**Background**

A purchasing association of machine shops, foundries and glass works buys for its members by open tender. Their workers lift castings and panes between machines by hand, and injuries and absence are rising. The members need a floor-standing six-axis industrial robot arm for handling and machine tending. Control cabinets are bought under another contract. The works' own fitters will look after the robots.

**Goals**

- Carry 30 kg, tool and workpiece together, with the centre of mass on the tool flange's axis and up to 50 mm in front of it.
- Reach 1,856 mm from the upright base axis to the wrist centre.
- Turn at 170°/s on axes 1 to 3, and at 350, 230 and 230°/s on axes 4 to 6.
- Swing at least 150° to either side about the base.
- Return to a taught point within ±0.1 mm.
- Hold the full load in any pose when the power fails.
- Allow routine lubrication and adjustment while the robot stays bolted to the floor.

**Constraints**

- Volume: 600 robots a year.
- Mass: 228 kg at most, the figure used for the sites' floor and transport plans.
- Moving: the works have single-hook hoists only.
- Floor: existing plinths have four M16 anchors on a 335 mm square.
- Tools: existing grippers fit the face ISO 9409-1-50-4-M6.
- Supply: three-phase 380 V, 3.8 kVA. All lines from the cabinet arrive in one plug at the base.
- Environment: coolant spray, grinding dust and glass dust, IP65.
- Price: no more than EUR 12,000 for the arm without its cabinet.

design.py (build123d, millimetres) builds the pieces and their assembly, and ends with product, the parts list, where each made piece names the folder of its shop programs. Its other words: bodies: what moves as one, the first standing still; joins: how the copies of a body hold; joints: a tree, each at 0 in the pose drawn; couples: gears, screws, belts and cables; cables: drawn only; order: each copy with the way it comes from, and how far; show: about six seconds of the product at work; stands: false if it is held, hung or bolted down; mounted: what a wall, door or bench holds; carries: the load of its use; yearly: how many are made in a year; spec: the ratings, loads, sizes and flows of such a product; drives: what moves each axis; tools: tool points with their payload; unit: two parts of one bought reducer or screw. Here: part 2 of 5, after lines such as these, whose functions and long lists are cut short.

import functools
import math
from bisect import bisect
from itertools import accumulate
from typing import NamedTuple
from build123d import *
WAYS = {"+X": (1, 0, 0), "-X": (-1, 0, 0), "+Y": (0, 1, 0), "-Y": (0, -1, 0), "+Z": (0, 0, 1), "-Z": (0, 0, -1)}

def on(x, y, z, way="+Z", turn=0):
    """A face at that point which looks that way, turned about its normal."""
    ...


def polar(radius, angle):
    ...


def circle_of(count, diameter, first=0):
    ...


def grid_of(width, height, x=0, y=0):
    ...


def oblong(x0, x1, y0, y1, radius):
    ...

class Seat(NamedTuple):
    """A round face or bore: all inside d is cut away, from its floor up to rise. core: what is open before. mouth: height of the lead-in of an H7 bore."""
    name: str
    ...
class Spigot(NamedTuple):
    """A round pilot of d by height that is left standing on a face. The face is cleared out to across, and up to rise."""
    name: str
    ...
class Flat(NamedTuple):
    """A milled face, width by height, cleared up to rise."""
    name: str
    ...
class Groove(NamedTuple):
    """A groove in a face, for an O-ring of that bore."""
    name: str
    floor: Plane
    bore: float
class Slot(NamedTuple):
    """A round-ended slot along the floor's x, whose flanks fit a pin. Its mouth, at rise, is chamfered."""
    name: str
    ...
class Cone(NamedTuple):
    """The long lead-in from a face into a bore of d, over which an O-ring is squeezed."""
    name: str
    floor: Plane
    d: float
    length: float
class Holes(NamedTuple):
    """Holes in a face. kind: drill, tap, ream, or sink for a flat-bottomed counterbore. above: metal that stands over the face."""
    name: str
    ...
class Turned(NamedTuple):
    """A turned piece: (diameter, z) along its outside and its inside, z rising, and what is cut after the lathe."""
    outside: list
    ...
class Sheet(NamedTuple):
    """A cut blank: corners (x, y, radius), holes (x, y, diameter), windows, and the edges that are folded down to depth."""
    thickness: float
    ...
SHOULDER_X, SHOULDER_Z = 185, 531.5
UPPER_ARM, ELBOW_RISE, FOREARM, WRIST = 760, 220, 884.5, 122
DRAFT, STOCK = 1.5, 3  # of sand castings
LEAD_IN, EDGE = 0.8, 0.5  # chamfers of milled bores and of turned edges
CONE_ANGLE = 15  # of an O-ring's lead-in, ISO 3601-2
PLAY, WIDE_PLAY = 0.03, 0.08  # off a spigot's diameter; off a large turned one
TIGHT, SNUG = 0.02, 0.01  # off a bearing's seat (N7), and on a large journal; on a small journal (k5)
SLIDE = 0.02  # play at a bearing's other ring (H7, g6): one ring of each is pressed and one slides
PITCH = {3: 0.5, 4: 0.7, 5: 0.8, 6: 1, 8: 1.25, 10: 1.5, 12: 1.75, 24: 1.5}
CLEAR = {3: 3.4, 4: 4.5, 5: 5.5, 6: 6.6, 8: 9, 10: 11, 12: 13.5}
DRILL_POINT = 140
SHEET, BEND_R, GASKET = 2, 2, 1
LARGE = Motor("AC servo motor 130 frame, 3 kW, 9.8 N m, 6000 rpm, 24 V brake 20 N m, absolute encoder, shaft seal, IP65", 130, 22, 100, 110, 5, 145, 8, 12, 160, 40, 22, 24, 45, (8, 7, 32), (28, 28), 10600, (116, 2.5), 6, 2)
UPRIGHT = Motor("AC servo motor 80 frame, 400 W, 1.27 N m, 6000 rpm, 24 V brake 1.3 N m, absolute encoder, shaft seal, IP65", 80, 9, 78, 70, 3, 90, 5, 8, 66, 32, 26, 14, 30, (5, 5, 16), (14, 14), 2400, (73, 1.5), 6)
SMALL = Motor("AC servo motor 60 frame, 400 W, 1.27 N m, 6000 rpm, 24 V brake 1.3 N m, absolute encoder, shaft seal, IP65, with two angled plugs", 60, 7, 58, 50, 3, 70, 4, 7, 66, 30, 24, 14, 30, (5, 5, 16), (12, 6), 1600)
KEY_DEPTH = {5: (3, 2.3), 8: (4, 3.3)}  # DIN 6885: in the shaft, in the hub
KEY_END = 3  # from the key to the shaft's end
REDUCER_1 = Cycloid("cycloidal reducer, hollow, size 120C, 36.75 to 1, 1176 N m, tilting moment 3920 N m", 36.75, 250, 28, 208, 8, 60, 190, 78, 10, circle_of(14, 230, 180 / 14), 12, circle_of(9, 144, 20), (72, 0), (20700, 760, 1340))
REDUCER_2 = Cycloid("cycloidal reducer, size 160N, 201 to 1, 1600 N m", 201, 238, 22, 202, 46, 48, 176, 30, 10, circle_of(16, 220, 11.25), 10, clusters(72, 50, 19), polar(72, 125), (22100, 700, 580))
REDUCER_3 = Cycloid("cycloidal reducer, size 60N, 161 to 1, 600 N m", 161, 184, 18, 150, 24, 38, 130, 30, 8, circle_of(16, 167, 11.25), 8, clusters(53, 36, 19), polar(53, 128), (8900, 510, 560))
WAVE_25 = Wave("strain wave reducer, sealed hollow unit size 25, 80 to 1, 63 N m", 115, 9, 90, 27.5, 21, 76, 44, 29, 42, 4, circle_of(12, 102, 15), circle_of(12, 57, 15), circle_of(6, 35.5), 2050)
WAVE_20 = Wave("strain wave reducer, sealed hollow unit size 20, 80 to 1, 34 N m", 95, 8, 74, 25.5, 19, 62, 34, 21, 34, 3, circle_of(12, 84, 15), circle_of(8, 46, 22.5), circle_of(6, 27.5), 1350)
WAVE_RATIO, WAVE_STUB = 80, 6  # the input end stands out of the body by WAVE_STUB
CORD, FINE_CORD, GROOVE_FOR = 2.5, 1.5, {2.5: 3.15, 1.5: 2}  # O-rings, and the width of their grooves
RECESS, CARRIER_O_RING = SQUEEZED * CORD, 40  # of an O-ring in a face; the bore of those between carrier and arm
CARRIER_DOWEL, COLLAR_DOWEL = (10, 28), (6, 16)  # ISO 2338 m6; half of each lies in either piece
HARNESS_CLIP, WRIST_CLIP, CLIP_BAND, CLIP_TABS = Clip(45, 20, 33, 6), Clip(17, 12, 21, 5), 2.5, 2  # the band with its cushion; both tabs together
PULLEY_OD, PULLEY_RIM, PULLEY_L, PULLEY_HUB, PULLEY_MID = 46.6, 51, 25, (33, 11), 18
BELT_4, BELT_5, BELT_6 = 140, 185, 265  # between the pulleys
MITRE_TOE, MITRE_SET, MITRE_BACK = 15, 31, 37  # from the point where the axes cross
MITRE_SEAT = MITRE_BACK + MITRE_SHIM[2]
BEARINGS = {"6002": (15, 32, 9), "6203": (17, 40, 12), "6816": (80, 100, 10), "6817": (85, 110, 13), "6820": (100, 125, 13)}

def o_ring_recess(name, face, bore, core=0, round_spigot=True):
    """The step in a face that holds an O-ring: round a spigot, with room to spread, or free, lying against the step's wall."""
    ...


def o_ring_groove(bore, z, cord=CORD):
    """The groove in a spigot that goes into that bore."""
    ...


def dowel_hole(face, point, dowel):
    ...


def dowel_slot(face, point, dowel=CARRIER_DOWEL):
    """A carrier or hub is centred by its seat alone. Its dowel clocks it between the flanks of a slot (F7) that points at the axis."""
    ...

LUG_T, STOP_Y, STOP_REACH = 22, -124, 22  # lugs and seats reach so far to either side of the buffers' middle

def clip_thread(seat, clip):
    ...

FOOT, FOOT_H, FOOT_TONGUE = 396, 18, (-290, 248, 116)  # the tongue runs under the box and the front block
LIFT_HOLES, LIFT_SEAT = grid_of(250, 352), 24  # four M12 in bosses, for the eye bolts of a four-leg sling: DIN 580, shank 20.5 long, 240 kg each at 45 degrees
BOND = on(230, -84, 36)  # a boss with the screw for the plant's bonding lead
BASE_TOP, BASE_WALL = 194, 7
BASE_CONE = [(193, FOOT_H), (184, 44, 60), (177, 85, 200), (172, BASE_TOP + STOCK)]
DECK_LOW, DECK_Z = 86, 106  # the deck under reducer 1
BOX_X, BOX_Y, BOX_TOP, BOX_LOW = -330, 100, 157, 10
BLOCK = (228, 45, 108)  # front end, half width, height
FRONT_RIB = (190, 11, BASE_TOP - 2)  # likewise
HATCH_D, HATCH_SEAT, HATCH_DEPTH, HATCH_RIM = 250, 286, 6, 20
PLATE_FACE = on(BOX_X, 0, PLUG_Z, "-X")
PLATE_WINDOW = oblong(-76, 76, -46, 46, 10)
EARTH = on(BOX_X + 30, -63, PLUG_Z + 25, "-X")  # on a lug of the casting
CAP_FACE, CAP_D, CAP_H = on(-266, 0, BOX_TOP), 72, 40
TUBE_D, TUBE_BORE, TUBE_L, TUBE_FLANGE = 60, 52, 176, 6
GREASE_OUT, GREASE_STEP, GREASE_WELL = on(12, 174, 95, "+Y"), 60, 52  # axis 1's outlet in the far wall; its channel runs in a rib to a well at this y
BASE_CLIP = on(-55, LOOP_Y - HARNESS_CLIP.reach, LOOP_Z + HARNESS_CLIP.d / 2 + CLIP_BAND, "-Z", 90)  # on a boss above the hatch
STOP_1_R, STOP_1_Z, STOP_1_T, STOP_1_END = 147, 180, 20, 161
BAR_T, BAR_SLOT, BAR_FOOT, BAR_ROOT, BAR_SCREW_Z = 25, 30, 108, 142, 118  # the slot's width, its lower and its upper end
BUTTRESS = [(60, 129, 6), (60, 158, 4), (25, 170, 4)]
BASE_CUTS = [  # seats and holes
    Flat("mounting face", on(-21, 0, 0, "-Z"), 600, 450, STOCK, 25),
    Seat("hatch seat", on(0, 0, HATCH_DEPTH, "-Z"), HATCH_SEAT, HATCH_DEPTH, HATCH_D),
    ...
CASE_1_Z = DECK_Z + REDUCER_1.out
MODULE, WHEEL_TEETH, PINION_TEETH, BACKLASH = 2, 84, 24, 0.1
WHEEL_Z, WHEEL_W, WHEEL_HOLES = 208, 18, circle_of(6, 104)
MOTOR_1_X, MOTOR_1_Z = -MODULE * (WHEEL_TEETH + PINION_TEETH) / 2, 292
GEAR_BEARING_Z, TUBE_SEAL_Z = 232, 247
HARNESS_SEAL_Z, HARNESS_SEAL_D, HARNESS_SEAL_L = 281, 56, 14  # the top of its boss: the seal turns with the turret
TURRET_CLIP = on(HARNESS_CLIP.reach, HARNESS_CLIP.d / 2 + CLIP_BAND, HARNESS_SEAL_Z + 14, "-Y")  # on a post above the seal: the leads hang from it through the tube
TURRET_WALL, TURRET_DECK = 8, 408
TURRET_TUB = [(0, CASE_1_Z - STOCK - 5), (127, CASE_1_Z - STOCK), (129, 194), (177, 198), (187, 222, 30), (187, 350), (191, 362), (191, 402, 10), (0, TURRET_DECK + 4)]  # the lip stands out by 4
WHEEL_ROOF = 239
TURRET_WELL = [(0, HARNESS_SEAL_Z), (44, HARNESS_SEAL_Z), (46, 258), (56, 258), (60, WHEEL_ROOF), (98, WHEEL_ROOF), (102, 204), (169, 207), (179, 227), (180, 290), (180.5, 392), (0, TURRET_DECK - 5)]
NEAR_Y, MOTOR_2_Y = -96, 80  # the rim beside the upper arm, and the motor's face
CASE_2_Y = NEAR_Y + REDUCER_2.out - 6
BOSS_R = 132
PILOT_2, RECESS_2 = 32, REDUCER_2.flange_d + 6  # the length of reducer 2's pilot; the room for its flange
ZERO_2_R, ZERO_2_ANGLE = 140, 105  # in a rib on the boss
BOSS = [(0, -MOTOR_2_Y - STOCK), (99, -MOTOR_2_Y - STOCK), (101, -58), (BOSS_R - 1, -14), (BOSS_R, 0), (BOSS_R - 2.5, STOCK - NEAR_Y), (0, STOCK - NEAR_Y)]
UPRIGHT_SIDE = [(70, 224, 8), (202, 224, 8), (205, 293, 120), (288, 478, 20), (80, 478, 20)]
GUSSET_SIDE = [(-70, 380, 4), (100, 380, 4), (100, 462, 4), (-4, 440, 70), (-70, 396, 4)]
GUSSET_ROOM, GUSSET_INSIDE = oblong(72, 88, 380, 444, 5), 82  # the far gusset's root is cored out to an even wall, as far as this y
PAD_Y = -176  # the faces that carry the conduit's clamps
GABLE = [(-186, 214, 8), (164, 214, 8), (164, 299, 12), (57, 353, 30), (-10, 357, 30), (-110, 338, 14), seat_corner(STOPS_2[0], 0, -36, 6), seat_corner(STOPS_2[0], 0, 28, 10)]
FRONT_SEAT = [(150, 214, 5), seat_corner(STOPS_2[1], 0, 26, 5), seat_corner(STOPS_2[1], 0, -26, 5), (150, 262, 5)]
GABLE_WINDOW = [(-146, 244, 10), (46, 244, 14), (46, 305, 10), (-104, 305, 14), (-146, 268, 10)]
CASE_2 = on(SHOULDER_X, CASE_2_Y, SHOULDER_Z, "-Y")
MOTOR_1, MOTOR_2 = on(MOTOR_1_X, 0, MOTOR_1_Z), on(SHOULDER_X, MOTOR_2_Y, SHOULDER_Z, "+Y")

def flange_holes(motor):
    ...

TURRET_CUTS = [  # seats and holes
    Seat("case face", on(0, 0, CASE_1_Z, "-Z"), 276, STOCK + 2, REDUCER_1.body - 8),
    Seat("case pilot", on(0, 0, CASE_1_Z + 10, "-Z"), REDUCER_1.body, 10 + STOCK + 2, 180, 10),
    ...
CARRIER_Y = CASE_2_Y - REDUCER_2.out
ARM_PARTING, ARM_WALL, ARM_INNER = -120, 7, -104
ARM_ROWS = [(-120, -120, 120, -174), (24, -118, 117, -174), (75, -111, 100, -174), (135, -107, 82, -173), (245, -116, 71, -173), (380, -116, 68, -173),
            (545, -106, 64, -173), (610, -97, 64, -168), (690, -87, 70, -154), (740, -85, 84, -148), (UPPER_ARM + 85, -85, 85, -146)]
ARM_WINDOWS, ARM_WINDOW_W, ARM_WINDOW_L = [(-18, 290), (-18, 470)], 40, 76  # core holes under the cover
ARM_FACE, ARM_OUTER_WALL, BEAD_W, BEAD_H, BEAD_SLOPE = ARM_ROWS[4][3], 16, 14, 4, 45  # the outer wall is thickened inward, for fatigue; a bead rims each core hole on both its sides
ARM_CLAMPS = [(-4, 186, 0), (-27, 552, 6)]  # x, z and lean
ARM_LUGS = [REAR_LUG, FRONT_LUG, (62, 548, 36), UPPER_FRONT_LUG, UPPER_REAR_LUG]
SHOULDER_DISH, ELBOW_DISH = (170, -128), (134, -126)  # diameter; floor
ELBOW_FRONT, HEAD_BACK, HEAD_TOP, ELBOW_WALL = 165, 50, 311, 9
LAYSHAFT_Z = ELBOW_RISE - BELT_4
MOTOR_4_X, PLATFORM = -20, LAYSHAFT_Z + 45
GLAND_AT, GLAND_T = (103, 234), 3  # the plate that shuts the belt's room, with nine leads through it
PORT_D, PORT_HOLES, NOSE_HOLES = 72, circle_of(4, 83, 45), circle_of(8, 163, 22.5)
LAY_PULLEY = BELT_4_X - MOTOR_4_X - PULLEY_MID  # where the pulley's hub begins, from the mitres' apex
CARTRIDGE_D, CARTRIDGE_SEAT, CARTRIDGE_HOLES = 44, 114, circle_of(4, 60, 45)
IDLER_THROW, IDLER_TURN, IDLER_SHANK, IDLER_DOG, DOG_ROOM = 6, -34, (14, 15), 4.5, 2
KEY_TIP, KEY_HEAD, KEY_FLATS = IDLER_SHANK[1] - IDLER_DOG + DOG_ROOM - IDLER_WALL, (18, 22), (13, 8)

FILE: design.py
IDLER_KEY = Turned([(IDLER_SHANK[0] - WIDE_PLAY, KEY_TIP), (IDLER_SHANK[0] - WIDE_PLAY, 0), (KEY_HEAD[0], 0), KEY_HEAD], [],
                   [Holes("screw hole", on(0, 0, KEY_HEAD[1]), [(0, 0)], "drill", CLEAR[6], KEY_HEAD[1] - KEY_TIP + 1),
                    *[Flat("spanner flat", on(0, side * (KEY_FLATS[0] / 2 + 10), KEY_HEAD[1] - KEY_FLATS[1]), 40, 20, KEY_FLATS[1]) for side in (-1, 1)],
                    Flat("dog", on(0, 0.1 - 10, KEY_TIP + IDLER_DOG, "-Z"), 40, 20, IDLER_DOG)])
NOSE_L, NOSE_D, NOSE_FLANGE, NOSE_BEARING, NOSE_O_RING = 133, 146, 14, 100, 115
# The hub turns under the forearm's weight, so the bearing's inner ring is pressed on against a shoulder. Its outer ring floats between a shoulder and a snap ring, and reducer 4 alone places the hub
NOSE_BORE, NOSE_BEARING_D, NOSE_BEARING_W = BEARINGS["6820"]
NOSE_FLOAT, NOSE_SEAL, SNAP_RING = 0.5, (110, 130, 12), (120, 128, 2.5)
NOSE_SEAT, NOSE_RING, NOSE_SEAL_Z = NOSE_BEARING - NOSE_FLOAT, NOSE_BEARING + NOSE_BEARING_W + NOSE_FLOAT, NOSE_L - EDGE - NOSE_SEAL[2]
SIGNAL_BOX, SIGNAL_AT, SIGNAL_SEAT = (60, 54, 62), 62, 70  # sizes; along the nose; below the axis
SIGNAL_HOLES = [(0, -20), (0, 20)]
NOSE = Turned([(178, 0), (178, NOSE_FLANGE), (NOSE_D, NOSE_FLANGE), (NOSE_D, 100), (NOSE_D - 4, 104), (NOSE_D - 4, NOSE_L)],
              [(NOSE_O_RING + 2 * GROOVE_FOR[CORD], 0), (NOSE_O_RING + 2 * GROOVE_FOR[CORD], RECESS), (WAVE_25.flange_d, RECESS), (WAVE_25.flange_d, NOSE_SEAT),
               (NOSE_BEARING_D + SLIDE, NOSE_SEAT), (NOSE_BEARING_D + SLIDE, NOSE_SEAL_Z), (NOSE_SEAL[1], NOSE_SEAL_Z), (NOSE_SEAL[1], NOSE_L)],
              [Holes("screw holes", on(0, 0, 0, "-Z"), NOSE_HOLES, "drill", CLEAR[6], NOSE_FLANGE + 1),
               Flat("box seat", on(0, -SIGNAL_SEAT, SIGNAL_AT, "-Y"), 70, 64, 3),
               Holes("box threads", on(0, -SIGNAL_SEAT, SIGNAL_AT, "-Y"), SIGNAL_HOLES, "tap", 4, 8),
               Holes("zero hole", on(NOSE_D / 2 - 2, 0, NOSE_L - 24, "+X"), [(0, 0)], "ream", 4, 4)],  # a gauge with two pins joins it to the hub's
              recess=(SNAP_RING[1], SNAP_RING[2] + 0.2, NOSE_RING))

# ---------------------------------------------------------------- Shafts behind the mitre gears, from the apex

SHAFT_END, JOURNAL, COLLAR_D, COLLAR_L, CLIP_GROOVE = 14, BEARINGS["6002"][0] + SNUG, 19, 2, (14.3, 1.1)  # the groove to DIN 471
INNER_BEARING = MITRE_BACK + COLLAR_L
BEARING_D, BEARING_W = BEARINGS["6002"][1:]
PULLEY_KEY = 12  # from the hub's end to the middle of the key
MITRE_KEY = MITRE_TOE + KEY_END + SMALL.key[2] / 2


def mitre_shaft(collar, outer_bearing, pulley):
    """collar: (diameter, z) from the mitre's shim to the inner bearing."""
    clip = outer_bearing + BEARING_W
    return Turned([(SHAFT_END - 0.01, MITRE_TOE), (SHAFT_END - 0.01, MITRE_SEAT), *collar, (JOURNAL, collar[-1][1]), (JOURNAL, clip + 4),
                   (SHAFT_END - 0.01, clip + 4), (SHAFT_END - 0.01, pulley + PULLEY_L - 2)], groove=(*CLIP_GROOVE, clip))


def relief(inner_bearing, outer_bearing):
    """Diameter, start and end of the length between the journals, over which the inner bearing slips."""
    return 14.8, inner_bearing + BEARING_W + 1, outer_bearing - 1


def bearing_bores(first, inner_bearing, outer_bearing, last):
    seat, neck = BEARING_D + SLIDE, BEARING_D - 4
    return [(seat, first), (seat, inner_bearing + BEARING_W), (neck, inner_bearing + BEARING_W), (neck, outer_bearing), (seat, outer_bearing), (seat, last)]


# The seal keeps the mitres' oil from the belt. It goes in last, from the mitre's end, over a cone and against a shoulder.
LAY_SEAL, LAY_MOUTH = (20, 35, 7), MITRE_BACK + 4
LAY_SEAL_Z = LAY_MOUTH + 1 + LAY_SEAL[2]  # its back
LAY_INNER, LAY_BEARING = LAY_SEAL_Z + 1, LAY_PULLEY - 16
LAY_COLLAR = [(17, MITRE_SEAT), (LAY_SEAL[0], LAY_MOUTH), (LAY_SEAL[0], LAY_INNER)]
LAYSHAFT = mitre_shaft(LAY_COLLAR, LAY_BEARING, LAY_PULLEY)
CARTRIDGE = Turned([(CARTRIDGE_D - 2, LAY_MOUTH), (CARTRIDGE_D - 2, CARTRIDGE_SEAT - 32), (CARTRIDGE_D - PLAY, CARTRIDGE_SEAT - 28), (CARTRIDGE_D - PLAY, CARTRIDGE_SEAT), (69, CARTRIDGE_SEAT), (69, LAY_BEARING + BEARING_W + 1)],
                   [(LAY_SEAL[1], LAY_MOUTH), (LAY_SEAL[1], LAY_SEAL_Z), *bearing_bores(LAY_SEAL_Z, LAY_INNER, LAY_BEARING, LAY_BEARING + BEARING_W + 1)],
                   [Holes("screw holes", on(0, 0, LAY_BEARING + BEARING_W + 1), CARTRIDGE_HOLES, "drill", CLEAR[4], 8)], o_ring_groove(CARTRIDGE_D, CARTRIDGE_SEAT - 15))
MITRE_SPACER = (SHAFT_END + 0.1, UPRIGHT.shaft + UPRIGHT.step, PLATFORM - LAYSHAFT_Z - UPRIGHT.pilot_h - MITRE_BACK)  # sets motor 4's mitre, and takes its thrust to the shaft's shoulder
WAVE_PULLEY_L = 12
WAVE_PULLEY = Turned([(PULLEY_RIM, -3), (PULLEY_RIM, 0.5), (PULLEY_OD, 0.5), (PULLEY_OD, WAVE_PULLEY_L)], [(WAVE_25.input_d, -3), (WAVE_25.input_d, 0), (WAVE_25.bore, 0), (WAVE_25.bore, WAVE_PULLEY_L)],
                     [Holes("screw holes", on(0, 0, WAVE_PULLEY_L), WAVE_25.input_holes, "drill", CLEAR[3], WAVE_PULLEY_L + 1)])

# ---------------------------------------------------------------- Forearm, about the wrist centre

COLLAR_BACK, COLLAR_FRONT, COLLAR_OD, FOREARM_D, FOREARM_WALL = -565, -530, 138, 95, 7
HUB_L, HUB_BASE, HUB_PILOT = FOREARM + COLLAR_BACK - ELBOW_FRONT - WAVE_25.out, 13, 90
HUB_JOURNAL, HUB_SPIGOT, HUB_BEARING = NOSE_BORE + TIGHT, 6, NOSE_BEARING - WAVE_25.out
HUB_SHOULDER = HUB_BEARING + NOSE_BEARING_W
HUB_TRACK = [(NOSE_SEAL[0] - 4, HUB_SHOULDER), (NOSE_SEAL[0], HUB_SHOULDER + 6), (NOSE_SEAL[0], HUB_L - 19)]  # the seal's, behind a lead-in
COLLAR_HOLES, SLEEVE_HOLES = circle_of(8, 116, 22.5), circle_of(3, 37, 30)
COLLAR_NECK, COLLAR_RELIEF = 101, 8  # the screws' heads bear on a face outside this neck
COLLAR_PIN = (0, 58)  # the dowel that clocks the forearm
FOREARM_HUB = Turned([(WAVE_25.pilot - PLAY, -2.5), (WAVE_25.pilot - PLAY, 0), (74, 0), (74, 24), (92, 56), (92, HUB_BEARING - 9), (98, HUB_BEARING - 3), (98, HUB_BEARING - 1), (HUB_JOURNAL, HUB_BEARING - 1),
                      (HUB_JOURNAL, HUB_SHOULDER), *HUB_TRACK, (COLLAR_OD, HUB_L - 19), (COLLAR_OD, HUB_L), (HUB_PILOT - WIDE_PLAY, HUB_L), (HUB_PILOT - WIDE_PLAY, HUB_L + HUB_SPIGOT)],
                     [(27, -2.5), (27, HUB_BASE), (66, HUB_BASE), (66, 26), (84, 58), (84, HUB_L + HUB_SPIGOT)],
                     [Holes("output holes", on(0, 0, 0, "-Z"), WAVE_25.out_holes, "drill", CLEAR[4], HUB_BASE + 1),
                      Holes("sleeve threads", on(0, 0, -2.5, "-Z"), [(x, -y) for x, y in SLEEVE_HOLES], "tap", 3, HUB_BASE + 4),
                      Holes("collar threads", on(0, 0, HUB_L), COLLAR_HOLES, "tap", 6, 13),
                      dowel_hole(on(0, 0, HUB_L), COLLAR_PIN, COLLAR_DOWEL),
                      Holes("zero hole", on(COLLAR_OD / 2, 0, HUB_L - 12, "+X"), [(0, 0)], "ream", 4, 6)])
SLEEVE_L = 96  # it reaches back through the belt guard
CABLE_SLEEVE = Turned([(26.9, -SLEEVE_L), (26.9, 0), (46, 0), (46, 4)], [(22, -SLEEVE_L), (22, 4)], [Holes("screw holes", on(0, 0, 4), SLEEVE_HOLES, "drill", CLEAR[3], 5)])
FORK_BACK, FORK_TIP, FORK_R, FORK_RIM, FORK_Y = -273, 16, 71, 11, 100  # the centres of its round ends, their radius, its wall, its half width
FORK_GAP, FORK_WEB, BELT_FLOOR = 55, -136, 64
BELT_Y, TILT_Y = 103, 42
CHEEK_BOSSES = {"-Y": TILT_Y + 3, "+Y": TILT_Y + 5}  # their faces; the far one leaves room to lift the wrist over reducer 5's pilot
FORK_PAD, FORK_PAD_HOLES = oblong(-252, -171, FORK_R - 6, FORK_R + 8, 4), grid_of(56, 80, -211.5)  # for the user's valves
ZERO_5_X = FORK_TIP + FORK_R - FORK_RIM / 2  # under the near cover's gasket
CASE_5_Y = TILT_Y + WAVE_25.out  # the back of reducer 5's flange
MOTOR_Y, MOTOR_PLATE_T, BLOCK_Y = 77, 6, 70
MOTOR_WINDOW, PLATE_SLOTS = oblong(-36, 39, -41, 36, 8), grid_of(36, 96, 2.5)
BELT_SLACK, BELT_TAKE_UP = 7, 2  # a motor plate slides so far toward the wrist, which lets its belt over the pulleys' flanges, and so far back
BLOCK_X, BLOCK_HOLES, BLOCK_SIZE = 46, [(0, -10), (0, 10)], (10, 30, 16)
MOTOR_5, MOTOR_6 = on(-BELT_5, -MOTOR_Y, 0, "-Y"), on(-BELT_6, MOTOR_Y, 0, "+Y")
COVER_SCREW_R, COVER_T, COVER_H = FORK_R - FORK_RIM / 2 - 1, 6, 19
COVER_HOLES = [*[(x, s * COVER_SCREW_R) for x in (FORK_BACK + 10, (FORK_BACK + FORK_TIP) / 2, FORK_TIP - 10) for s in (-1, 1)],
               *[(end + x, y) for end, angles in ((FORK_BACK, (150, 210)), (FORK_TIP, (-30, 30))) for x, y in (polar(COVER_SCREW_R, angle) for angle in angles)]]
TILT_BORE, TRUNNION_HOLES = 65, circle_of(6, 74, 30)
TILT_SEAL, TILT_SEAL_Y, TILT_CORE = (85, 100, 9), 50, 94  # it shuts the far cheek in front of the bearing, with its lip toward the wet side
TILT_BEARING = TILT_SEAL_Y + TILT_SEAL[2] + 1
TRUNNION_D, TILT_BEARING_D, TILT_BEARING_W = BEARINGS["6817"]
TRUNNION_Y, TILT_SEAT = TILT_BEARING + TILT_BEARING_W + 3, TILT_BEARING - 0.5  # reducer 5 alone places the wrist across the fork
TILT_BOSS = TILT_BEARING + TILT_BEARING_W
# Motors 5 and 6 go in unplugged, with their sockets down. A hatch under the fork opens on their plugs and on the clip that holds their leads
MOTOR_HATCH_FACE, MOTOR_HATCH_SIZE = on(-231, 0, -FORK_R - 2, "-Z"), (78, 65)  # half its length and width
MOTOR_HATCH_WINDOW, MOTOR_HATCH_HOLES = oblong(-65, 65, -50, 50, 8), [(x, y) for x in (-71, 0, 71) for y in (-58, 58)]
WRIST_LEADS = (-282, 20, -45)  # the bundle's middle in the clip
FOREARM_CLIP = on(WRIST_LEADS[0], WRIST_LEADS[1] + WRIST_CLIP.reach, WRIST_LEADS[2] - WRIST_CLIP.d / 2 - CLIP_BAND + CLIP_TABS, "-Z", -90)
PLUG_TURNS = {(5, 0): 180, (5, 1): 180, (6, 0): 60, (6, 1): 30}  # which way each power and encoder plug points


def fork_side(radius):
    return oblong(FORK_BACK - radius, FORK_TIP + radius, -radius, radius, radius)


def belt_room(name, motor, way):
    rim = on(0, FORK_Y * WAYS[way][1], 0, way)
    block = Plane(motor.location * Pos(BLOCK_X, 0, BLOCK_Y - MOTOR_Y))
    return [
        Flat(f"{name} rim", Plane(rim.location * Pos((FORK_BACK + FORK_TIP) / 2, 0)), 470, 160, STOCK, 25),
        Holes(f"{name} cover threads", rim, COVER_HOLES, "tap", 4, 10),
        Flat(f"{name} motor pads", Plane(motor.location * Pos(BELT_SLACK / 2, 0)), 66 + BELT_SLACK, 116, STOCK, 12),
        Holes(f"{name} plate threads", motor, PLATE_SLOTS, "tap", 5, 12),
        Flat(f"{name} block pad", block, 22, 44, STOCK),
        Holes(f"{name} block threads", block, BLOCK_HOLES, "tap", 4, 10),
    ]


CASE_5 = on(0, WAVE_25.flange - CASE_5_Y, 0, "-Y")
FOREARM_CUTS = [  # seats and holes
    *belt_room("near", MOTOR_5, "-Y"),
    Seat("reducer 5 seat", CASE_5, 118, 11, WAVE_25.body - 6),
    Seat("reducer 5 pilot", CASE_5.offset(-10), WAVE_25.body, 10, WAVE_25.body - 6, 10),
    Holes("reducer 5 threads", CASE_5, WAVE_25.case_holes, "tap", 4, 11),
    Holes("zero hole", on(ZERO_5_X, -FORK_Y, 0, "-Y"), [(0, 0)], "ream", 5, FORK_Y - FORK_GAP + 1),
    *belt_room("far", MOTOR_6, "+Y"),
    Seat("tilt bearing seat", on(0, TILT_SEAT, 0, "+Y"), TILT_BEARING_D + SLIDE, TILT_BOSS - TILT_SEAT, TILT_CORE, TILT_BOSS - TILT_SEAT),
    Seat("tilt seal seat", on(0, TILT_SEAL_Y, 0, "+Y"), TILT_SEAL[1], TILT_SEAT - TILT_SEAL_Y, TILT_CORE, TILT_SEAT - TILT_SEAL_Y),
    Flat("motor hatch face", MOTOR_HATCH_FACE, 2 * MOTOR_HATCH_SIZE[0] + 24, 2 * MOTOR_HATCH_SIZE[1] + 24, STOCK + 2),
    Holes("motor hatch threads", MOTOR_HATCH_FACE, MOTOR_HATCH_HOLES, "tap", 4, 7.5),
    clip_thread(FOREARM_CLIP, WRIST_CLIP),
    Seat("collar face", on(COLLAR_BACK, 0, 0, "-X"), 150, STOCK + 2, 80),
    o_ring_recess("collar O-ring", on(COLLAR_BACK, 0, 0, "-X"), HUB_PILOT, 80),
    Seat("collar pilot", on(COLLAR_BACK + HUB_SPIGOT + 1, 0, 0, "-X"), HUB_PILOT, HUB_SPIGOT + 1 - RECESS, 80, HUB_SPIGOT + 1 - RECESS),
    Holes("collar holes", on(COLLAR_BACK, 0, 0, "-X"), COLLAR_HOLES, "drill", CLEAR[6], COLLAR_FRONT - COLLAR_BACK + 1),
    dowel_slot(on(COLLAR_BACK, 0, 0, "-X"), (COLLAR_PIN[0], -COLLAR_PIN[1]), COLLAR_DOWEL),
    Holes("pad threads", on(0, 0, FORK_R + 6.5), FORK_PAD_HOLES, "tap", 6, 8, 1),
]
BELT_COVER_CUTS = [
    Flat("gasket face", on((FORK_BACK + FORK_TIP) / 2, 0, 0, "-Z"), 470, 160, STOCK, 25),
    Holes("head seats", on(0, 0, COVER_T), COVER_HOLES, "sink", 9, 1, 2),
    Holes("screw holes", on(0, 0, COVER_T - 1), COVER_HOLES, "drill", CLEAR[4], COVER_T, 1),
]
BELT_GASKET = Sheet(GASKET, fork_side(FORK_R - 0.5), [(x, y, CLEAR[4]) for x, y in COVER_HOLES], [fork_side(FORK_R - FORK_RIM - 1.5)])
MOTOR_HATCH = Sheet(GLAND_T, oblong(-MOTOR_HATCH_SIZE[0], MOTOR_HATCH_SIZE[0], -MOTOR_HATCH_SIZE[1], MOTOR_HATCH_SIZE[1], 7), [(x, y, CLEAR[4]) for x, y in MOTOR_HATCH_HOLES])
MOTOR_HATCH_GASKET = MOTOR_HATCH._replace(thickness=GASKET, windows=[MOTOR_HATCH_WINDOW])
MOTOR_PLATE = Sheet(MOTOR_PLATE_T, oblong(-32, 32, -57, 57, 12), [(0, 0, SMALL.pilot - 0.6)], [oblong(x - BELT_SLACK - 3, x + BELT_TAKE_UP + 3, y - 3, y + 3, 3) for x, y in PLATE_SLOTS])
MOTOR_PLATE_CUTS = [Seat("motor pilot", on(0, 0, -MOTOR_PLATE_T - 1), SMALL.pilot, MOTOR_PLATE_T + 1, SMALL.pilot - 0.6, MOTOR_PLATE_T + 1), Holes("motor threads", Plane.XY, flange_holes(SMALL), "tap", 4, MOTOR_PLATE_T + 2)]
JACK_Z = MOTOR_Y + MOTOR_PLATE_T / 2 - BLOCK_Y
TENSION_BLOCK_CUTS = [Holes("screw holes", on(0, 0, BLOCK_SIZE[2]), BLOCK_HOLES, "drill", CLEAR[4], BLOCK_SIZE[2] + 1), Holes("jack thread", on(BLOCK_SIZE[0] / 2, 0, JACK_Z, "+X"), [(0, 0)], "tap", 4, BLOCK_SIZE[0] + 2)]
CROSS_PULLEY = BELT_Y - PULLEY_MID
CROSS_BEARING = CROSS_PULLEY - 16
CROSS_SHAFT = mitre_shaft([(COLLAR_D, MITRE_SEAT), (COLLAR_D, INNER_BEARING)], CROSS_BEARING, CROSS_PULLEY)
TRUNNION_END = CROSS_BEARING + BEARING_W
TRUNNION_TRACK = [(TRUNNION_D - 3, TILT_Y + 1), (TRUNNION_D - 0.1, TILT_Y + 5), (TRUNNION_D - 0.1, TILT_BEARING - 1)]  # the seal's, behind a lead-in; the bearing slips over it
TRUNNION = Turned([(TILT_BORE - WIDE_PLAY, INNER_BEARING - 1), (TILT_BORE - WIDE_PLAY, TILT_Y + 1), *TRUNNION_TRACK, (TRUNNION_D + TIGHT, TILT_BEARING), (TRUNNION_D + TIGHT, TRUNNION_Y - 3), (TRUNNION_D + 6, TRUNNION_Y - 3), (TRUNNION_D + 6, TRUNNION_Y), (44, TRUNNION_Y), (44, TRUNNION_END)],
                  bearing_bores(INNER_BEARING - 1, INNER_BEARING, CROSS_BEARING, TRUNNION_END),
                  [Holes("screw holes", on(0, 0, TRUNNION_Y), TRUNNION_HOLES, "drill", CLEAR[4], TRUNNION_Y - TILT_Y)])

# ---------------------------------------------------------------- Wrist

FLANGE_T = 13  # its rim stands 7 beyond the nose cap, for a tool's centring skirt
CASE_6_X = WRIST - FLANGE_T - WAVE_20.out
TILT_R, TILT_NOSE, TILT_FLOOR = 43, 98, -34
CASE_6 = on(CASE_6_X, 0, 0, "+X")
TILT_CUTS = [  # seats and holes
    Spigot("output pilot", on(0, -TILT_Y, 0, "-Y"), WAVE_25.pilot - PLAY, 2.5, 96, 1 + STOCK),
    Holes("zero hole", on(ZERO_5_X, -TILT_NOSE / 2, 0, "-Y"), [(0, 0)], "ream", 5, 6),
    Holes("output holes", on(0, -TILT_Y, 0, "-Y"), WAVE_25.out_holes, "drill", CLEAR[4], TILT_Y + TILT_FLOOR + 1),
    Seat("far face", on(0, TILT_Y + 1, 0, "+Y"), 96, STOCK, 58),
    Seat("trunnion bore", on(0, TILT_FLOOR, 0, "+Y"), TILT_BORE, TILT_Y + 1 - TILT_FLOOR, 0, TILT_Y + 1 - TILT_FLOOR),
    Holes("trunnion threads", on(0, TILT_Y + 1, 0, "+Y"), TRUNNION_HOLES, "tap", 4, 13.5),
    Seat("reducer 6 face", CASE_6, 110, STOCK + 2, WAVE_20.body - 6),
    Seat("reducer 6 pilot", CASE_6.offset(-WAVE_20.back - 1), WAVE_20.body, WAVE_20.back + 1, WAVE_20.body - 8, WAVE_20.back + 1),
    Holes("reducer 6 threads", CASE_6, WAVE_20.case_holes, "tap", 3, 9),
]
STUB_FACE = CASE_6_X - WAVE_20.back - WAVE_STUB
MITRE_STUB = Turned([(SHAFT_END - 0.01, MITRE_TOE), (SHAFT_END - 0.01, MITRE_SEAT), (COLLAR_D, MITRE_SEAT), (COLLAR_D, STUB_FACE - 6), (40, STUB_FACE - 6), (40, STUB_FACE + 3)],
                    [(0, STUB_FACE), (WAVE_20.input_d, STUB_FACE), (WAVE_20.input_d, STUB_FACE + 3)],
                    [Holes("screw holes", on(0, 0, STUB_FACE), WAVE_20.input_holes, "drill", CLEAR[3], 7, 3)])
ZERO_6 = (0, 42)  # a gauge with two pins joins it to the flange's dowel hole
NOSE_CAP = Turned([(96, 0), (96, 8), (76, 17)], [(WAVE_20.body, 0), (WAVE_20.body, 11), (64, 11), (64, 17)],
                  [Holes("head seats", on(0, 0, 17), WAVE_20.case_holes, "sink", 6, 11), Holes("screw holes", on(0, 0, 6), WAVE_20.case_holes, "drill", CLEAR[3], 7, 11),
                   Holes("zero hole seat", on(0, 0, 17), [ZERO_6], "sink", 6, 7), Holes("zero hole", on(0, 0, 10), [ZERO_6], "ream", 4, 6, 7)])

# ISO 9409-1-50-4-M6: rim 63 h8, recess 31.5 H7, four M6 and a 6 H7 dowel on a circle of 50
TOOL_FLANGE = Turned([(WAVE_20.pilot - PLAY, -2.5), (WAVE_20.pilot - PLAY, 0), (63, 0), (63, FLANGE_T)], [(0, FLANGE_T - 6), (31.5, FLANGE_T - 6), (31.5, FLANGE_T)],
                     [Holes("head seats", on(0, 0, FLANGE_T), WAVE_20.out_holes, "sink", 7.5, 4.5), Holes("screw holes", on(0, 0, FLANGE_T - 4.5), WAVE_20.out_holes, "drill", CLEAR[4], FLANGE_T - 3.5, 4.5),
                      Holes("tool threads", on(0, 0, FLANGE_T), circle_of(4, 50, 45), "tap", 6, FLANGE_T + 2), Holes("dowel hole", on(0, 0, FLANGE_T), [(0, 25)], "ream", 6, FLANGE_T + 1)])


# ---------------------------------------------------------------- Lofted bodies


def section(x, y0, y1, z0, z1, n, mid, slope, side):
    """The outline across X at x: y0 to y1 wide at height mid, z0 to z1 high. n: 2 an ellipse, 3 full, 6 nearly square; (above, below) if they differ. Both halves lean in from mid by slope, the draft."""
    y, half, edges = (y0 + y1) / 2, (y1 - y0) / 2, []
    for high, power in zip((z1 - mid, z0 - mid), n if isinstance(n, tuple) else (n, n)):
        if abs(high) < 1e-6:
            edges.append(Edge.make_line((x, y1, mid), (x, y0, mid)))
            continue
        lean = min(slope * abs(high), 0.6 * half)
        turns = [k * math.pi / 400 for k in range(401)]
        rise = [abs(math.sin(t)) ** (2 / power) if 0 < k < 400 else 0 for k, t in enumerate(turns)]
        fine = [Vector(x, y + (half - lean * r) * math.copysign(abs(math.cos(t)) ** (2 / power), math.cos(t)), mid + high * r) for t, r in zip(turns, rise)]
        run = [0, *accumulate((b - a).length for a, b in zip(fine, fine[1:]))]
        spots = [(bisect(run, s := run[-1] * k / 12) - 1, s) for k in range(1, 12)]
        points = [fine[0], *(fine[i] + (fine[i + 1] - fine[i]) * ((s - run[i]) / (run[i + 1] - run[i])) for i, s in spots), fine[-1]]
        ways = [Vector(0, -lean, way * high).normalized() * (run[-1] / 12) for way in (1, -1)]
        edges.append(Edge.make_spline(points, ways, parameters=list(range(13)), scale=False))
    return Wire([edges[side < 0], Edge.make_line((x, y0, mid), (x, y1, mid))] if side else edges)


def rounded(s, depth, how):
    """Rows that close the end s over depth: a "dome", a barrel about "y" or "z" (which narrows at its tip, for draft), or "flat" with an edge of that radius."""
    x, y0, y1, z0, z1, n, mid = s
    y, out = (y0 + y1) / 2, []
    for f in (0.12, 0.2, 0.3, 0.4, 0.5, 0.6, 0.7, 0.8, 0.87, 0.93, 0.97, 0.99, 1):
        fy, fz = {"dome": (f, f), "y": (1, f), "z": (f, 1 - (1 - f) ** 4 * 1.3), "flat": (1, 1)}[how]
        edge = abs(depth) * (1 - f) * (how == "flat")
        out.append((x + depth * (1 - math.sqrt(1 - f * f)), y + (y0 - y) * fy + edge, y + (y1 - y) * fy - edge, mid + (z0 - mid) * fz + edge, mid + (z1 - mid) * fz - edge, n, mid))
    return out


def even(rows):
    """Rows at even steps, on curves that pass through the given ones and never overshoot them: a loft through uneven sections bulges."""
    flat = [(*r[:5], *(r[5] if isinstance(r[5], tuple) else (r[5], r[5])), r[6]) for r in rows]
    steps = [math.hypot(b[0] - a[0], max(abs(v - u) for u, v in zip(a[1:5], b[1:5]))) for a, b in zip(flat, flat[1:])]
    rates = [[(v - u) / h for u, v in zip(a, b)] for a, b, h in zip(flat, flat[1:], steps)]
    slopes = [rates[0], *([2 * p * q / (p + q) if p * q > 0 else 0 for p, q in zip(a, b)] for a, b in zip(rates, rates[1:])), rates[-1]]
    out, count = [], min(max(round(sum(steps) / 15), 20), 40)
    for i in range(count):
        s, k = i * sum(steps) / (count - 1), 0
        while k < len(steps) - 1 and s > steps[k]:
            s, k = s - steps[k], k + 1
        t, h = s / steps[k], steps[k]
        r = [(1 + 2 * t) * (1 - t) ** 2 * a + t * (1 - t) ** 2 * h * p + t * t * (3 - 2 * t) * b + t * t * (t - 1) * h * q for a, b, p, q in zip(flat[k], flat[k + 1], slopes[k], slopes[k + 1])]
        out.append((*r[:5], (r[5], r[6]), r[7]))
    return out


def laid(rows, wall, start, end, past):
    rows = [(*r[:5], r[5] if len(r) > 5 else 2.5, r[6] if len(r) > 6 else (r[3] + r[4]) / 2) for r in rows]
    if wall:
        slope = lambda k, i: (rows[min(k + 1, len(rows) - 1)][i] - rows[max(k - 1, 0)][i]) / (rows[min(k + 1, len(rows) - 1)][0] - rows[max(k - 1, 0)][0])
        rows = [(r[0], *(r[i] + wall * math.hypot(1, slope(k, i)) * (1 if i % 2 else -1) for i in range(1, 5)), *r[5:]) for k, r in enumerate(rows)]
    for way, how in ((1, start), (-1, end)):
        first, rest = (rows[0], rows[1:]) if way > 0 else (rows[-1], rows[-2::-1])
        first = (first[0] + way * (wall if how else -past * bool(wall)), *first[1:])
        rows = ((rounded(first, way * max(how[0] - wall, 1), how[1]) if how else [first]) + rest)[::way]
    return even(rows)


def body(rows, wall=0.0, start=None, end=None, side=0, past=1.0, draft=1.5, at=Plane.XY):
    """A smooth solid along X through rows (x, y0, y1, z0, z1, n, mid); n and mid may be left off; mid = z0 (a flat bottom) is for solid bodies with square or dome ends only.
    start, end: (depth, "dome", "y", "z" or "flat") closes that end inside the first or last x, round or with an edge radius, and the next row lies further in than depth; None cuts it square and leaves it open.
    With wall: the room inside, which runs past an open end. side: 1 or -1 gives only what lies above or below mid; a room then reaches 1 past it, so that a half shell is the one less the other. at: where X, Y and Z lie."""
    rows = [(*r[:6], r[6] - side * bool(wall)) for r in laid(rows, wall, start, end, past)]
    near = [(rows[max(k - 1, 0)], rows[min(k + 1, len(rows) - 1)]) for k in range(len(rows))]
    steep = [min(math.hypot(1, max(abs(b[1] - a[1]), abs(b[2] - a[2])) / (b[0] - a[0])), 4) for a, b in near]
    return Solid.make_loft([at * section(*r, math.tan(math.radians(draft)) * s, side) for r, s in zip(rows, steep)])


# ---------------------------------------------------------------- Features


def rim_path(corners):
    """The outline through corners (x, y, radius) as steps (start, end, radius): 0 is straight, and a positive radius turns left."""
    arcs = []
    for k, (x, y, radius) in enumerate(corners):
        here = Vector(x, y)
        before, after = (here - Vector(*corners[k - 1][:2])).normalized(), (Vector(*corners[(k + 1) % len(corners)][:2]) - here).normalized()
        turn = math.atan2(before.cross(after).Z, before.dot(after))
        run = radius * math.tan(abs(turn) / 2)
        arcs.append((here - before * run, here + after * run, math.copysign(radius, turn)))
    steps = [step for arc, following in zip(arcs, arcs[1:] + arcs[:1]) for step in (arc, (arc[1], following[0], 0))]
    return [((a.X, a.Y), (b.X, b.Y), radius) for a, b, radius in steps if (b - a).length > 1e-6]


def outline(corners):
    edges = []
    for a, b, radius in rim_path(corners):
        a, b = Vector(*a), Vector(*b)
        if radius:
            bulge = abs(radius) - math.sqrt(max(radius**2 - (b - a).length ** 2 / 4, 0))
            edges.append(Edge.make_three_point_arc(a, (a + b) / 2 + (b - a).normalized().cross(Vector(0, 0, math.copysign(bulge, radius))), b))
        else:
            edges.append(Edge.make_line(a, b))
    face = Face(Wire(edges))
    return face if face.normal_at().Z > 0 else -face


def prism(corners, face, start, end):
    return Solid.extrude(face.offset(start) * outline(corners), face.z_dir * (end - start))


def drafted(corners, face, depth, edge=0):
    """A prism that narrows by the draft as it leaves the face, with its far edge rounded. A negative depth goes behind the face."""
    with BuildPart(mode=Mode.PRIVATE) as block:
        extrude(outline(corners) if depth > 0 else -outline(corners), amount=abs(depth), taper=DRAFT)
        if edge:
            fillet(block.faces().sort_by(Axis.Z)[-1 if depth > 0 else 0].edges(), edge)
    return face * block.part.solid()


def spun(profile, face=Plane.XY):
    """A body of revolution about the face's normal, from corners (radius, height); a third number rounds the corner."""
    return face * Solid.revolve(Plane.XZ * outline([(*corner, 0)[:3] for corner in profile]), 360, Axis.Z)


def rod(face, d, start, end):
    return Solid.make_cylinder(d / 2, end - start, face.offset(start))


def tube(bore, d, start, end, face=Plane.XY):
    return spun([(bore / 2, start), (d / 2, start), (d / 2, end), (bore / 2, end)], face)


def tap_drill(d):
    return round(d - PITCH[d] + 1e-3, 1)


def drilled_depth(holes):
    """How deep the drill's full diameter goes."""
    return holes.depth + {"tap": 2 * PITCH.get(holes.d, 0), "ream": 0.5}.get(holes.kind, 0)


def cutters(cut):
    """What a cut takes away."""
    if isinstance(cut, Flat):
        return [prism(oblong(-cut.width / 2, cut.width / 2, -cut.height / 2, cut.height / 2, cut.corner), cut.floor, 0, cut.rise + 0.1)]
    if isinstance(cut, Groove):
        return [tube(cut.bore + CORD - GROOVE_FOR[CORD], cut.bore + CORD + GROOVE_FOR[CORD], 0, RECESS + 0.1, cut.floor)]
    if isinstance(cut, Slot):
        side = oblong(-cut.length / 2, cut.length / 2, -cut.width / 2, cut.width / 2, cut.width / 2)
        return [prism(side, cut.floor, 0, cut.rise - EDGE), cut.floor.offset(cut.rise - EDGE) * Solid.extrude_taper(outline(side), (0, 0, EDGE + 0.1), -45)]
    if isinstance(cut, Cone):
        mouth = cut.d / 2 + cut.length * math.tan(math.radians(CONE_ANGLE))
        return [spun([(0, -cut.length), (cut.d / 2, -cut.length), (mouth, 0), (0, 0)], cut.floor)]
    if isinstance(cut, Spigot):
        r, top = cut.d / 2, cut.rise + 0.1
        return [spun([(0, cut.height), (r - EDGE, cut.height), (r, cut.height - EDGE), (r, 0), (cut.across / 2, 0), (cut.across / 2, top), (0, top)], cut.floor)]
    if isinstance(cut, Seat):
        r, top = cut.d / 2, cut.rise + 0.1
        wall = [(r, cut.mouth - LEAD_IN), (r + LEAD_IN, cut.mouth), (r + LEAD_IN, top)] if cut.mouth else [(r, top)]
        return [spun([(0, 0), (r, 0), *wall, (0, top)], cut.floor)]
    r, top, deep = cut.d / 2, cut.above + 0.1, drilled_depth(cut)
    core = tap_drill(cut.d) / 2 if cut.kind == "tap" else r
    point = 0 if cut.kind == "sink" else core / math.tan(math.radians(DRILL_POINT / 2))
    step = [(r, -cut.depth), (core, -cut.depth)] if core < r else []
    hole = spun([(0, top), (r, top), *step, (core, -deep), (0, -deep - point)])
    return [(cut.face.location * Pos(x, y)) * hole for x, y in cut.points]


def machine(cuts):
    """Takes the cuts out of the part that is being built."""
    if cuts:
        add([solid for cut in cuts for solid in cutters(cut)], mode=Mode.SUBTRACT)


def eased(piece):
    """A turned piece's outside and inside as (radius, z), with its outer corners chamfered."""
    outside, inside = [(d / 2, z) for d, z in piece.outside], [(d / 2, z) for d, z in piece.inside]
    low = [] if inside and inside[0][1] == outside[0][1] else [(0, outside[0][1])]
    high = [] if inside and inside[-1][1] == outside[-1][1] else [(0, outside[-1][1])]
    loop, corners = outside + high + inside[::-1] + low, []
    for k, (r, z) in enumerate(loop):
        before, after = Vector(r, z) - Vector(*loop[k - 1]), Vector(*loop[(k + 1) % len(loop)]) - Vector(r, z)
        size = min(EDGE, 0.6 * before.length, 0.6 * after.length)
        a, b = Vector(r, z) - before.normalized() * size, Vector(r, z) + after.normalized() * size
        corners.append([(a.X, a.Y), (b.X, b.Y)] if r and before.normalized().cross(after.normalized()).Z > 0.99 else [(r, z)])
    inner = corners[len(outside) + len(high):len(loop) - len(low)]
    return sum(corners[:len(outside)], []), sum(inner, [])[::-1], sum(corners, [])


def turn(piece):
    """Adds a turned piece, with its holes, to the part that is being built."""
    with BuildSketch(Plane.XZ) as half:
        Polygon(*eased(piece)[2], align=None)
    revolve(half.sketch, axis=Axis.Z)
    if piece.groove:
        d, width, z = piece.groove
        add(tube(d, d + 8, z, z + width), mode=Mode.SUBTRACT)
    if piece.recess:
        d, width, z = piece.recess
        add(rod(Plane.XY, d, z, z + width), mode=Mode.SUBTRACT)
    machine(piece.cuts)


def folds(sheet):
    """Each folded edge: its two ends, and the way out of the blank."""
    ends = [(Vector(*sheet.corners[k][:2]), Vector(*sheet.corners[(k + 1) % len(sheet.corners)][:2])) for k in sheet.folded]
    return [(a, b, (b - a).normalized().cross(Vector(0, 0, 1))) for a, b in ends]


def cut_and_fold(sheet):
    """Adds a sheet piece to the part that is being built: its outer face lies on z = 0, and the flanges go down."""
    t, outer = sheet.thickness, BEND_R + sheet.thickness
    with BuildSketch() as blank:
        add(outline(sheet.corners))
        for window in sheet.windows:
            add(outline(window), mode=Mode.SUBTRACT)
        for x, y, d in sheet.holes:
            with Locations((x, y)):
                Circle(d / 2, mode=Mode.SUBTRACT)
    extrude(blank.sketch, amount=-t)
    for a, b, out in folds(sheet):
        flange = [(0, 0, 0), (0, -t, 0), (BEND_R, -t, BEND_R), (BEND_R, -sheet.depth, 0), (outer, -sheet.depth, 0), (outer, 0, outer)]
        add(prism(flange, Plane(b, x_dir=out, z_dir=a - b), 0, (b - a).length))


def flank(module, teeth, backlash, steps):
    """An involute flank of 20 degrees as (radius, angle from the tooth's middle), from root to tip."""
    pitch, involute = module * teeth / 2, lambda angle: math.tan(angle) - angle
    base, root = pitch * math.cos(math.radians(20)), pitch - 1.25 * module
    half = (math.pi * module - 2 * backlash) / 4 / pitch + involute(math.radians(20))
    radii = [max(base, root) + (pitch + 1.1 * module - max(base, root)) * k / steps for k in range(steps + 1)]
    return [(root, half)] * (root < base) + [(r, half - involute(math.acos(base / r))) for r in radii]


def hob(module, teeth, start, end):
    """Cuts the gaps of a spur gear out of the part that is being built; a tooth points along x."""
    side = [Vector(*polar(r, math.degrees(angle - math.pi / teeth)), start) for r, angle in flank(module, teeth, BACKLASH / 2, 4)]
    other = [Vector(p.X, -p.Y, start) for p in side]
    curves = [edge for points in (side, other) for edge in (Edge.make_spline(points[-5:]), *[Edge.make_line(*points[:2])] * (len(points) > 5))]
    gap = Solid.extrude(Face(Wire([*curves, Edge.make_line(side[0], other[0]), Edge.make_line(side[-1], other[-1])])), (0, 0, end - start))
    add([Rot(0, 0, 360 * (k + 0.5) / teeth) * gap for k in range(teeth)], mode=Mode.SUBTRACT)


def key_seat(d, key, middle):
    """The pocket of a round-ended key in a shaft along z; it looks along x."""
    width, _, length = key
    return prism(oblong(-width / 2, width / 2, -length / 2, length / 2, width / 2), on(d / 2, 0, middle, "+X"), -KEY_DEPTH[width][0], 1)


def keyway(d, key, start, end):
    return prism(oblong(0, d / 2 + KEY_DEPTH[key[0]][1], -key[0] / 2, key[0] / 2, 0), Plane.XY, start, end)


# ---------------------------------------------------------------- Castings: the outer body, the rooms that cores leave, and the machining


def inside_corners(part):
    """The edges at which two faces meet in a hollow."""
    sides = {}
    for face in part.faces():
        for edge in face.edges():
            sides.setdefault(edge, []).append(face.normal_at(edge @ 0.5))
    return [edge for edge, ways in sides.items() if ways[0].get_angle(ways[-1]) > 25 and part.is_inside(edge @ 0.5 + (ways[0] - ways[-1]).normalized() * 0.3)]


def bosses(face, points, d, depth):
    """Metal that a core leaves behind a face, so that threads are long enough or stay blind."""
    return [rod(Plane(face.location * Pos(x, y)), d, -depth, -1) for x, y in points]


def both_ways(corners, face, back, front, edge):
    return [drafted(corners, face, back, edge), drafted(corners, face, front, edge)]


@functools.cache
def base_body():
    parting, (rear, front, tongue), half = on(0, 0, FOOT_H), FOOT_TONGUE, FOOT / 2
    side = [(front, tongue, 25), (half, tongue, 15), (half, half, 34), (-half, half, 34), (-half, tongue, 15), (rear, tongue, 25)]
    box = oblong(BOX_X - STOCK - 3, -120, -BOX_Y, BOX_Y, 8)
    cup = [(0, BASE_TOP + 9), (165.5, BASE_TOP + 9), (163.5, DECK_Z - 2), (106, DECK_Z - 2), (104, DECK_Z + 4 + STOCK), (0, DECK_Z + 4 + STOCK)]
    with BuildPart() as base:
        add(spun([(0, FOOT_H), *BASE_CONE, (0, BASE_TOP + STOCK)]))
        add(drafted(box, parting, BOX_TOP - FOOT_H, 7))
        add(drafted(oblong(120, BLOCK[0], -BLOCK[1], BLOCK[1], 12), parting, BLOCK[2] - FOOT_H, 6))
        fillet(inside_corners(base.part), 10)
        add(drafted(side + [(x, -y, r) for x, y, r in side[::-1]], parting, -FOOT_H - STOCK))
        add(drafted(box, parting, BOX_LOW - FOOT_H))
        add(drafted(oblong(150, FRONT_RIB[0], -FRONT_RIB[1], FRONT_RIB[1], 6), on(0, 0, BLOCK[2] - 8), FRONT_RIB[2] - BLOCK[2] + 8))
        add(spun([(0, FOOT_H - 1 - BOND.origin.Z), (14, FOOT_H - 1 - BOND.origin.Z), (13, 2), (0, 2)], BOND))
        add(spun(cup), mode=Mode.SUBTRACT)
        add(drafted(BUTTRESS + [(-x, y, r) for x, y, r in BUTTRESS[::-1]], on(0, 0, DECK_Z - 4), BAR_ROOT - DECK_Z + 4))  # round the stop bar's slot
        add(drafted(oblong(-10, 10, 114, 140, 6), on(0, 0, DECK_Z - 4), BAR_SCREW_Z + 11 - DECK_Z))  # for its screw
        add([spun([(0, -1), (18, -1), (17, LIFT_SEAT + 2 - FOOT_H), (0, LIFT_SEAT + 2 - FOOT_H)], on(x, y, FOOT_H)) for x, y in LIFT_HOLES])
        add(spun([(0, -1), (CAP_D / 2 + 4, -1), (CAP_D / 2 + 3, STOCK), (0, STOCK)], CAP_FACE))
    return base.part


@functools.cache
def base_rooms():
    ceiling = DECK_Z - 2 - BASE_WALL - 3
    with BuildPart() as room:
        add(spun([(0, -40), (HATCH_D / 2, -40), (HATCH_D / 2, HATCH_RIM), (143, HATCH_RIM), (156, 11), (BASE_CONE[0][0] - BASE_WALL, 11), (BASE_CONE[1][0] - BASE_WALL, 44), (169, ceiling), (94, ceiling), (86, DECK_LOW - STOCK),
                  (TUBE_D / 2 - 4, DECK_LOW - STOCK), (TUBE_D / 2 - 4, DECK_Z + 40), (0, DECK_Z + 40)]))
        inner = oblong(BOX_X + 16, -130, BASE_WALL + 3 - BOX_Y, BOX_Y - BASE_WALL - 3, 8)
        add(prism(inner, Plane.XY, FOOT_H, BOX_TOP - BASE_WALL) - rod(Plane.XY, 2 * BASE_CONE[-1][0] + 4, ceiling - 2, BASE_TOP))
        add(prism(oblong(-200, -140, -70, 70, 5), Plane.XY, FOOT_H, ceiling - 2))
        add(prism(oblong(140, BLOCK[0] - BASE_WALL - 2, BASE_WALL + 2 - BLOCK[1], BLOCK[1] - BASE_WALL - 2, 6), Plane.XY, FOOT_H, ceiling - 2))
        add(prism(PLATE_WINDOW, PLATE_FACE, -20, 45))
        add(prism(oblong(-40, 9, -9, 9, 4), EARTH, -12, STOCK), mode=Mode.SUBTRACT)
        add(prism(oblong(-11, 11, -10, 10, 4), GREASE_OUT, -96, 10), mode=Mode.SUBTRACT)  # rib of the grease channel
        add(rod(BASE_CLIP, 20, -30, 0), mode=Mode.SUBTRACT)
    return [room.part]


def make_base():
    with BuildPart() as base:
        add(base_body())
        add(base_rooms(), mode=Mode.SUBTRACT)
        machine(BASE_CUTS)
    return base.part


@functools.cache
def turret_body():
    parting, boss = on(0, 0, 0, "-Y"), on(SHOULDER_X, 0, SHOULDER_Z, "-Y")
    lug = STOP_1_T / 2 + STOP_1_R * math.tan(math.radians(DRAFT))
    with BuildPart() as turret:
        add(spun(TURRET_TUB))
        add(both_ways(UPRIGHT_SIDE, parting, 6 - MOTOR_2_Y, -NEAR_Y, 6))
        fillet(inside_corners(turret.part), 6)
        add(prism([(-250, 216, 0), (NEAR_Y + 1, 221, 0), (NEAR_Y + 1, 490, 0), (-250, 490, 0)], Plane.YZ, -250, 300), mode=Mode.SUBTRACT)  # room for the upper arm
        add(drafted(GABLE, parting, -PAD_Y + STOCK))
        add(drafted(GABLE, parting, -60, 7))
        add(drafted(GUSSET_SIDE, parting, -NEAR_Y - 2))
        add(drafted(GUSSET_SIDE, parting, NEAR_Y + 2))
        add(spun(BOSS, boss))
        add(both_ways(oblong(168, 211, 217, 292, 8), parting, -34, 34, 5))  # front lug
        add(drafted(oblong(-lug, lug, CASE_1_Z - STOCK, 204, 5), parting, STOP_1_END))  # lug of the axis 1 stop
        add(drafted(FRONT_SEAT, parting, STOP_REACH - STOP_Y))
        add(drafted(oblong(BOSS_R - 10, ZERO_2_R + 12, -11, 11, 5), on(SHOULDER_X, 0, SHOULDER_Z, "-Y", ZERO_2_ANGLE), -NEAR_Y - 1))
    return turret.part


@functools.cache
def turret_rooms():
    side, wall = on(0, 0, 0, "-Y"), TURRET_WALL
    with BuildPart() as well:
        add(spun(TURRET_WELL))
        add([prism(oblong(-250, 250, low, 450, 0), side, start, 250) for low, start in ((230, -NEAR_Y - wall - 1), (200, -PAD_Y - 14))], mode=Mode.SUBTRACT)
        add(prism([(-176, 224, 4), (154, 224, 4), (154, 292, 8), (54, 342, 20), (-10, 346, 20), (-104, 328, 6), (-120, 290, 6), (-176, 279, 6)], side, 62, -PAD_Y - 10) - rod(Plane.XY, 196, 200, WHEEL_ROOF))
        add(prism([(72, 240, 0), (193, 240, 6), (195, 296, 100), (268, 460, 10), (100, 460, 6), (72, 444, 6)], side, 16 - MOTOR_2_Y, -NEAR_Y - wall - 1))
        add(prism(GUSSET_ROOM, side, -GUSSET_INSIDE, 0))
        add(spun([(max(r - 1, 0), h) for r, h in BOSS], on(SHOULDER_X, 0, SHOULDER_Z, "-Y")), mode=Mode.SUBTRACT)
        add(rod(MOTOR_1, 119, -100, -10), mode=Mode.SUBTRACT)  # tower of motor 1
        add(prism(oblong(-66, -36, -22, 22, 0), Plane.XY, WHEEL_ROOF, HARNESS_SEAL_Z), mode=Mode.SUBTRACT)  # web from there to the harness seal's boss
        add(prism(oblong(-10, 10, WHEEL_ROOF - 1 - TURRET_CLIP.origin.Z, 11, 0), TURRET_CLIP, -20, 0), mode=Mode.SUBTRACT)  # post of the harness clip
        add(prism(oblong(-90, 65, -65, 65, 23), MOTOR_1, -18, STOCK), mode=Mode.SUBTRACT)
        add(prism(GABLE_WINDOW, side, -PAD_Y - 12, 35 - PAD_Y))
        add(prism(oblong(MOTOR_1_X - 68, MOTOR_1_X + 68, -68, 68, 28), Plane.XY, 380, 450))
        add(prism(oblong(-50, 44, -32, 32, 10), Plane.XY, 380, TURRET_DECK + 1))
        add(prism(oblong(-110, 60, -82, 82, 3), Plane.XY, TURRET_DECK, 470))
        add(spun([(0, CASE_1_Z - 40), (REDUCER_1.body / 2 - 4, CASE_1_Z - 40), (REDUCER_1.body / 2 - 4, CASE_1_Z + 7), (90, CASE_1_Z + 7), (90, GEAR_BEARING_Z - 2), (36, GEAR_BEARING_Z - 2),
                  (36, HARNESS_SEAL_Z - 16), (25, HARNESS_SEAL_Z - 16), (25, HARNESS_SEAL_Z - 4.5), (32, HARNESS_SEAL_Z + 2.5), (0, HARNESS_SEAL_Z + 2.5)]))
        floor = WHEEL_Z - 5 - MOTOR_1_Z
        add(spun([(0, floor), (32, floor), (51, floor + 3), (51, 10), (0, 10)], MOTOR_1))  # room of the pinion
    pilot, flange, deep = REDUCER_2.body / 2 - 3, REDUCER_2.flange_d / 2, -PILOT_2
    motor = CASE_2_Y - MOTOR_2_Y
    grease = spun([(0, 81), (flange, 81), (flange, STOCK), (pilot, STOCK), (pilot, deep), (BOSS_R - 10, deep), (BOSS_R - 10, CASE_2_Y - 10), (90, motor + 24), (86, motor + 16), (51, motor + 16), (51, motor - 40), (0, motor - 40)], CASE_2)
    return [well.part, grease.cut(*bosses(MOTOR_2, flange_holes(LARGE), 20, 23))]


def make_turret():
    with BuildPart() as turret:
        add(turret_body())
        add(turret_rooms(), mode=Mode.SUBTRACT)
        machine(TURRET_CUTS)
    return turret.part


ALONG_ARM = Plane((0, 0, 0), x_dir=(0, 0, 1), z_dir=(0, 1, 0))


def arm_rows(rows):
    return [(z, rear, front, outer, ARM_INNER, (5, 7), ARM_PARTING) for z, rear, front, outer in rows]


@functools.cache
def arm_beads():
    half = ARM_OUTER_WALL / 2 + BEAD_H
    rim = BEAD_W + half * math.tan(math.radians(BEAD_SLOPE))
    with BuildPart() as beads:
        with BuildSketch(on(0, ARM_FACE + ARM_OUTER_WALL / 2, 0, "-Y")):
            with Locations(*ARM_WINDOWS):
                SlotOverall(ARM_WINDOW_L + 2 * rim, ARM_WINDOW_W + 2 * rim, rotation=90)
        extrude(amount=half, both=True, taper=BEAD_SLOPE)
    return beads.part


@functools.cache
def upper_arm_body():
    parting = on(0, ARM_PARTING, 0, "-Y")
    with BuildPart() as arm:
        add(body(arm_rows(ARM_ROWS), start=(-ARM_ROWS[0][0], "z"), end=(ARM_ROWS[-1][2], "z"), at=ALONG_ARM))
        for z, reducer, (dish, floor), scoop in ((0, REDUCER_2, SHOULDER_DISH, 34), (UPPER_ARM, REDUCER_3, ELBOW_DISH, -52)):
            boss = reducer.carrier / 2 + 9
            add(spun([(0, -14), (boss + 5, -14), (boss, 3 + STOCK), (0, 3 + STOCK)], on(0, CARRIER_Y, z, "+Y")))
            low, high = on(0, floor - STOCK, z, "-Y"), on(-3, PAD_Y - 4, z + scoop, "-Y")
            add(Solid.make_loft([Wire.make_circle(dish / 2, low), Wire([Edge.make_ellipse(dish / 2 + 15, dish / 2 + abs(scoop) + 18, high)])], ruled=True), mode=Mode.SUBTRACT)
        for x, z, _ in ARM_CLAMPS:
            add(drafted(oblong(x - 35, x + 35, z - 14, z + 14, 8), parting.offset(40), ARM_PARTING - PAD_Y - 40 + STOCK))
        for x, z, length in ARM_LUGS:
            add(both_ways(oblong(x - LUG_T / 2, x + LUG_T / 2, z - length / 2, z + length / 2, 8), parting, ARM_PARTING - ARM_INNER + 2, ARM_PARTING - STOP_Y + STOP_REACH, 4))
        add(arm_beads())
    return arm.part
